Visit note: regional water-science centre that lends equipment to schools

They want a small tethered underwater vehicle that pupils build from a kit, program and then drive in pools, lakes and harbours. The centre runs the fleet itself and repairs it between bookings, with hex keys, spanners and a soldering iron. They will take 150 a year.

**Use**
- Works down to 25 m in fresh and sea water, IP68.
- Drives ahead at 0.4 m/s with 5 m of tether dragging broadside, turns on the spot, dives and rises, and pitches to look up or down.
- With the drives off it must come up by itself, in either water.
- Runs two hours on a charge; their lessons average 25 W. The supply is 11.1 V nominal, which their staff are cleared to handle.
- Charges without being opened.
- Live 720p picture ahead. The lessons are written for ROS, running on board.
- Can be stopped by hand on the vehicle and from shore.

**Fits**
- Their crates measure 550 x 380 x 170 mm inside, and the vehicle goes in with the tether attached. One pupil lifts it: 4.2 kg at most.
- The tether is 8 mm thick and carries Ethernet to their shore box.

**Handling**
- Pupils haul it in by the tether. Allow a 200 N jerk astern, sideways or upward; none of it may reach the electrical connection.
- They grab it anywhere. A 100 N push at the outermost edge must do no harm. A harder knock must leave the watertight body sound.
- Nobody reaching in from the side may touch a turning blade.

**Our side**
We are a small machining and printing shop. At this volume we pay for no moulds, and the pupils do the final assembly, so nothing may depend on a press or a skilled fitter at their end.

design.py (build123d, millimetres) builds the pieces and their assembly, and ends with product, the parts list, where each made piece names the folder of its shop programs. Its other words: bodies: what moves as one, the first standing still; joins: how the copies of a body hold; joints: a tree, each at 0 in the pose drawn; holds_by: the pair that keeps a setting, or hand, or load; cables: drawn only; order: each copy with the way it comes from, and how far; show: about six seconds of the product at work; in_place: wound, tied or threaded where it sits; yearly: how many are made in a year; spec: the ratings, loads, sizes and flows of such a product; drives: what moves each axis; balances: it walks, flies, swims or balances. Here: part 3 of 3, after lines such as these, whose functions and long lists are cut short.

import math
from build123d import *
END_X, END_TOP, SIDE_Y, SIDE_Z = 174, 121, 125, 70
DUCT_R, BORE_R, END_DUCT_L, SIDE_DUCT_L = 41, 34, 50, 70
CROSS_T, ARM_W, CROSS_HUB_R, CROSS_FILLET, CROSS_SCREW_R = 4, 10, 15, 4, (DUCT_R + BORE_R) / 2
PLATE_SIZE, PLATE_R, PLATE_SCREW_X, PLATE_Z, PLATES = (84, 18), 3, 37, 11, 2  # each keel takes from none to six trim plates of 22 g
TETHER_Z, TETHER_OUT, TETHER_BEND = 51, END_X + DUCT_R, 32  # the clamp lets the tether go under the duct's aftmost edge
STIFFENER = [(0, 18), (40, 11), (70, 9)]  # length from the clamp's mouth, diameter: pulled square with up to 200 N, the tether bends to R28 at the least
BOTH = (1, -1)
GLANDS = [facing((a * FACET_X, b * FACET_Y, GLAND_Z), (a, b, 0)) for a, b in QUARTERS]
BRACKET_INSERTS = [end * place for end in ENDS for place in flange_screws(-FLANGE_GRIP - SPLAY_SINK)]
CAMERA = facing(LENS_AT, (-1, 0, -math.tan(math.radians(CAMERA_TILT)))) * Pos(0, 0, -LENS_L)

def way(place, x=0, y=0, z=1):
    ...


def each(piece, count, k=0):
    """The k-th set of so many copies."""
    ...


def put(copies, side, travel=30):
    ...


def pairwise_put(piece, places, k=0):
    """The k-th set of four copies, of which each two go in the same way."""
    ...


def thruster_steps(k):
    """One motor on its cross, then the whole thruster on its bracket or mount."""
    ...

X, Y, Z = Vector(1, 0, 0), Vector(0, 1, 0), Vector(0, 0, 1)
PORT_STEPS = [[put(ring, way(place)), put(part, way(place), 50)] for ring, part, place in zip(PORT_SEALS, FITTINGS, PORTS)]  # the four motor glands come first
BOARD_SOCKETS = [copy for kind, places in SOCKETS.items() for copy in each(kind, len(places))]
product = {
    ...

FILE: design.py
    "order": [
        {"put": ["Hull-1"]},
        put(each("Lid insert", 18), Z), put(each("Keel insert", 4), -Z), put(each("Mount insert", 2, 0), Y), put(each("Mount insert", 2, 1), -Y),
        *pairwise_put("Bracket insert", BRACKET_INSERTS, 0), *pairwise_put("Bracket insert", BRACKET_INSERTS, 1), put(each("Clamp insert", 4), X),
        *[step for steps in PORT_STEPS[4:] for step in steps],
        put("Small port nut-2", Z, 100), *[{"put": [nut], "path": [[-20, 0, 0], [0, 0, 80]]} for nut in ("Large port nut-1", "Small port nut-1")],
        put("Lock plate-1", X), put(each("Lock screw", 2), X),
        put("Window seal-1", -X), put("Window-1", -X), put("Window frame-1", -X), put(each("Frame screw", 4), -X),
        {"group": "clamp", "steps": [{"put": ["Tether clamp-1"]}, put(each("Cap insert", 2), -Z)]}, put("@clamp", X, 50), put(each("Clamp washer", 4), X), put(each("Clamp screw", 4), X),
        put("Tether plug-1", X), put("Bend stiffener-1", -Z), put("Clamp cap-1", -Z), put(each("Cap screw", 2), -Z),
        put(each("Keel", 2), -Z), put(each("Keel washer", 4), -Z), put(each("Keel screw", 4), -Z), put(each("Ballast", 2), -Z),
        *[put(f"Trim plate-{n + 1}", Y * BOTH[n % 2]) for n in range(2 * PLATES)], put(each("Trim screw", 2, 0), Y), put(each("Trim screw", 2, 1), -Y),
        *[step for k in range(4) for step in thruster_steps(k)],
        *[step for steps in PORT_STEPS[:4] for step in steps],
        {"group": "camera", "steps": [{"put": ["Camera bracket-1"]}, put("Camera-1", way(CAMERA)), put(each("Camera screw", 4), way(CAMERA))]},
        {"put": ["@camera"], "path": [[14, 0, 0], [0, 0, 100]]}, put(each("Foot screw", 2), Z, 100),
        put("Leak probe-1", Z, 100), put("Battery-1", Z, 100),
        {"group": "board", "steps": [{"put": ["Control board-1"]}, put(BOARD_SOCKETS, Z)]},
        {"group": "tray", "steps": [
            {"put": ["Tray-1"]}, put(each("Standoff", 8), -Z), put("Edging-1", X, 40), put("Edging-2", -X, 40),
            *[put(f"Corner edging-{n}", way(place)) for n, place in enumerate(GLANDS, 1)],
            put("Battery pad-1", -Z), put(each("Speed controller", 4), Z), put(each("Motor connector", 4), Z), {"put": each("Cable tie", 4), "in_place": "tied"},
            put("@board", Z), put("Computer-1", Z), put(each("Board screw", 8), Z), put("Header plug-1", Z)]},
        put("@tray", Z, 70), put(each("Tray screw", 4), Z, 70), {"put": ["Network plug-1"], "path": [[16, 0, 0], [0, 0, 50]]},
        put("Lid seal-1", Z), put("Lid-1", Z), put(each("Lid screw", 18), Z),
    ],
    "show": [
        {"light": True, "seconds": 0.4},
        {"move": {"stern thruster": -1080, "bow thruster": 1080}, "seconds": 1.2, "steady": True},
        {"move": {"starboard thruster": -1440, "port thruster": 1440, "stern thruster": -1440, "bow thruster": 1440}, "seconds": 1.5, "steady": True},
        {"move": {"starboard thruster": -2160, "port thruster": 720}, "seconds": 1, "steady": True},
        {"move": {"stern thruster": -2160, "bow thruster": 720}, "seconds": 1, "steady": True},
        {"move": {"stern thruster": -720, "bow thruster": -720, "starboard thruster": -1080, "port thruster": -360}, "seconds": 1.4, "steady": True},
        {"move": {"main switch": 90}, "light": False, "seconds": 0.4},
    ],
    "spec": {
        "size": [474, 332, 143],  # 430 over the ducts; the tether's stiffener trails beyond them
        "grams": 3550, "volts": 11.1, "ip": 68, "run_hours": 2,
        "watts": 25,  # the mean over a dive; all four thrusters at full speed draw 140 W
        # 25 m of water inside the seals of lid and window; a jerk on the tether, astern, sideways and upward; the thrust of an upright and of a side thruster
        "loads": [{"on": "Lid-1", "newtons": 5300, "way": -Z}, {"on": "Window-1", "newtons": 105, "way": X},
                  *[{"on": "Tether clamp-1", "newtons": 200, "way": pull, "at": [TETHER_OUT, 0, TETHER_Z + STIFFENER[0][1] / 2]} for pull in (X, Y, Z)],
                  {"on": "Motor cross-1", "newtons": 9, "way": -Z}, {"on": "Motor cross-3", "newtons": 9, "way": -X},
                  # a hand's push on the outer rim of a duct
                  {"on": "End duct-1", "newtons": 100, "way": -Z, "at": [END_X + CROSS_SCREW_R - 1, 9, END_TOP]}, {"on": "Side duct-1", "newtons": 100, "way": -Z, "at": [0, SIDE_Y + DUCT_R, SIDE_Z]}],
    },
}
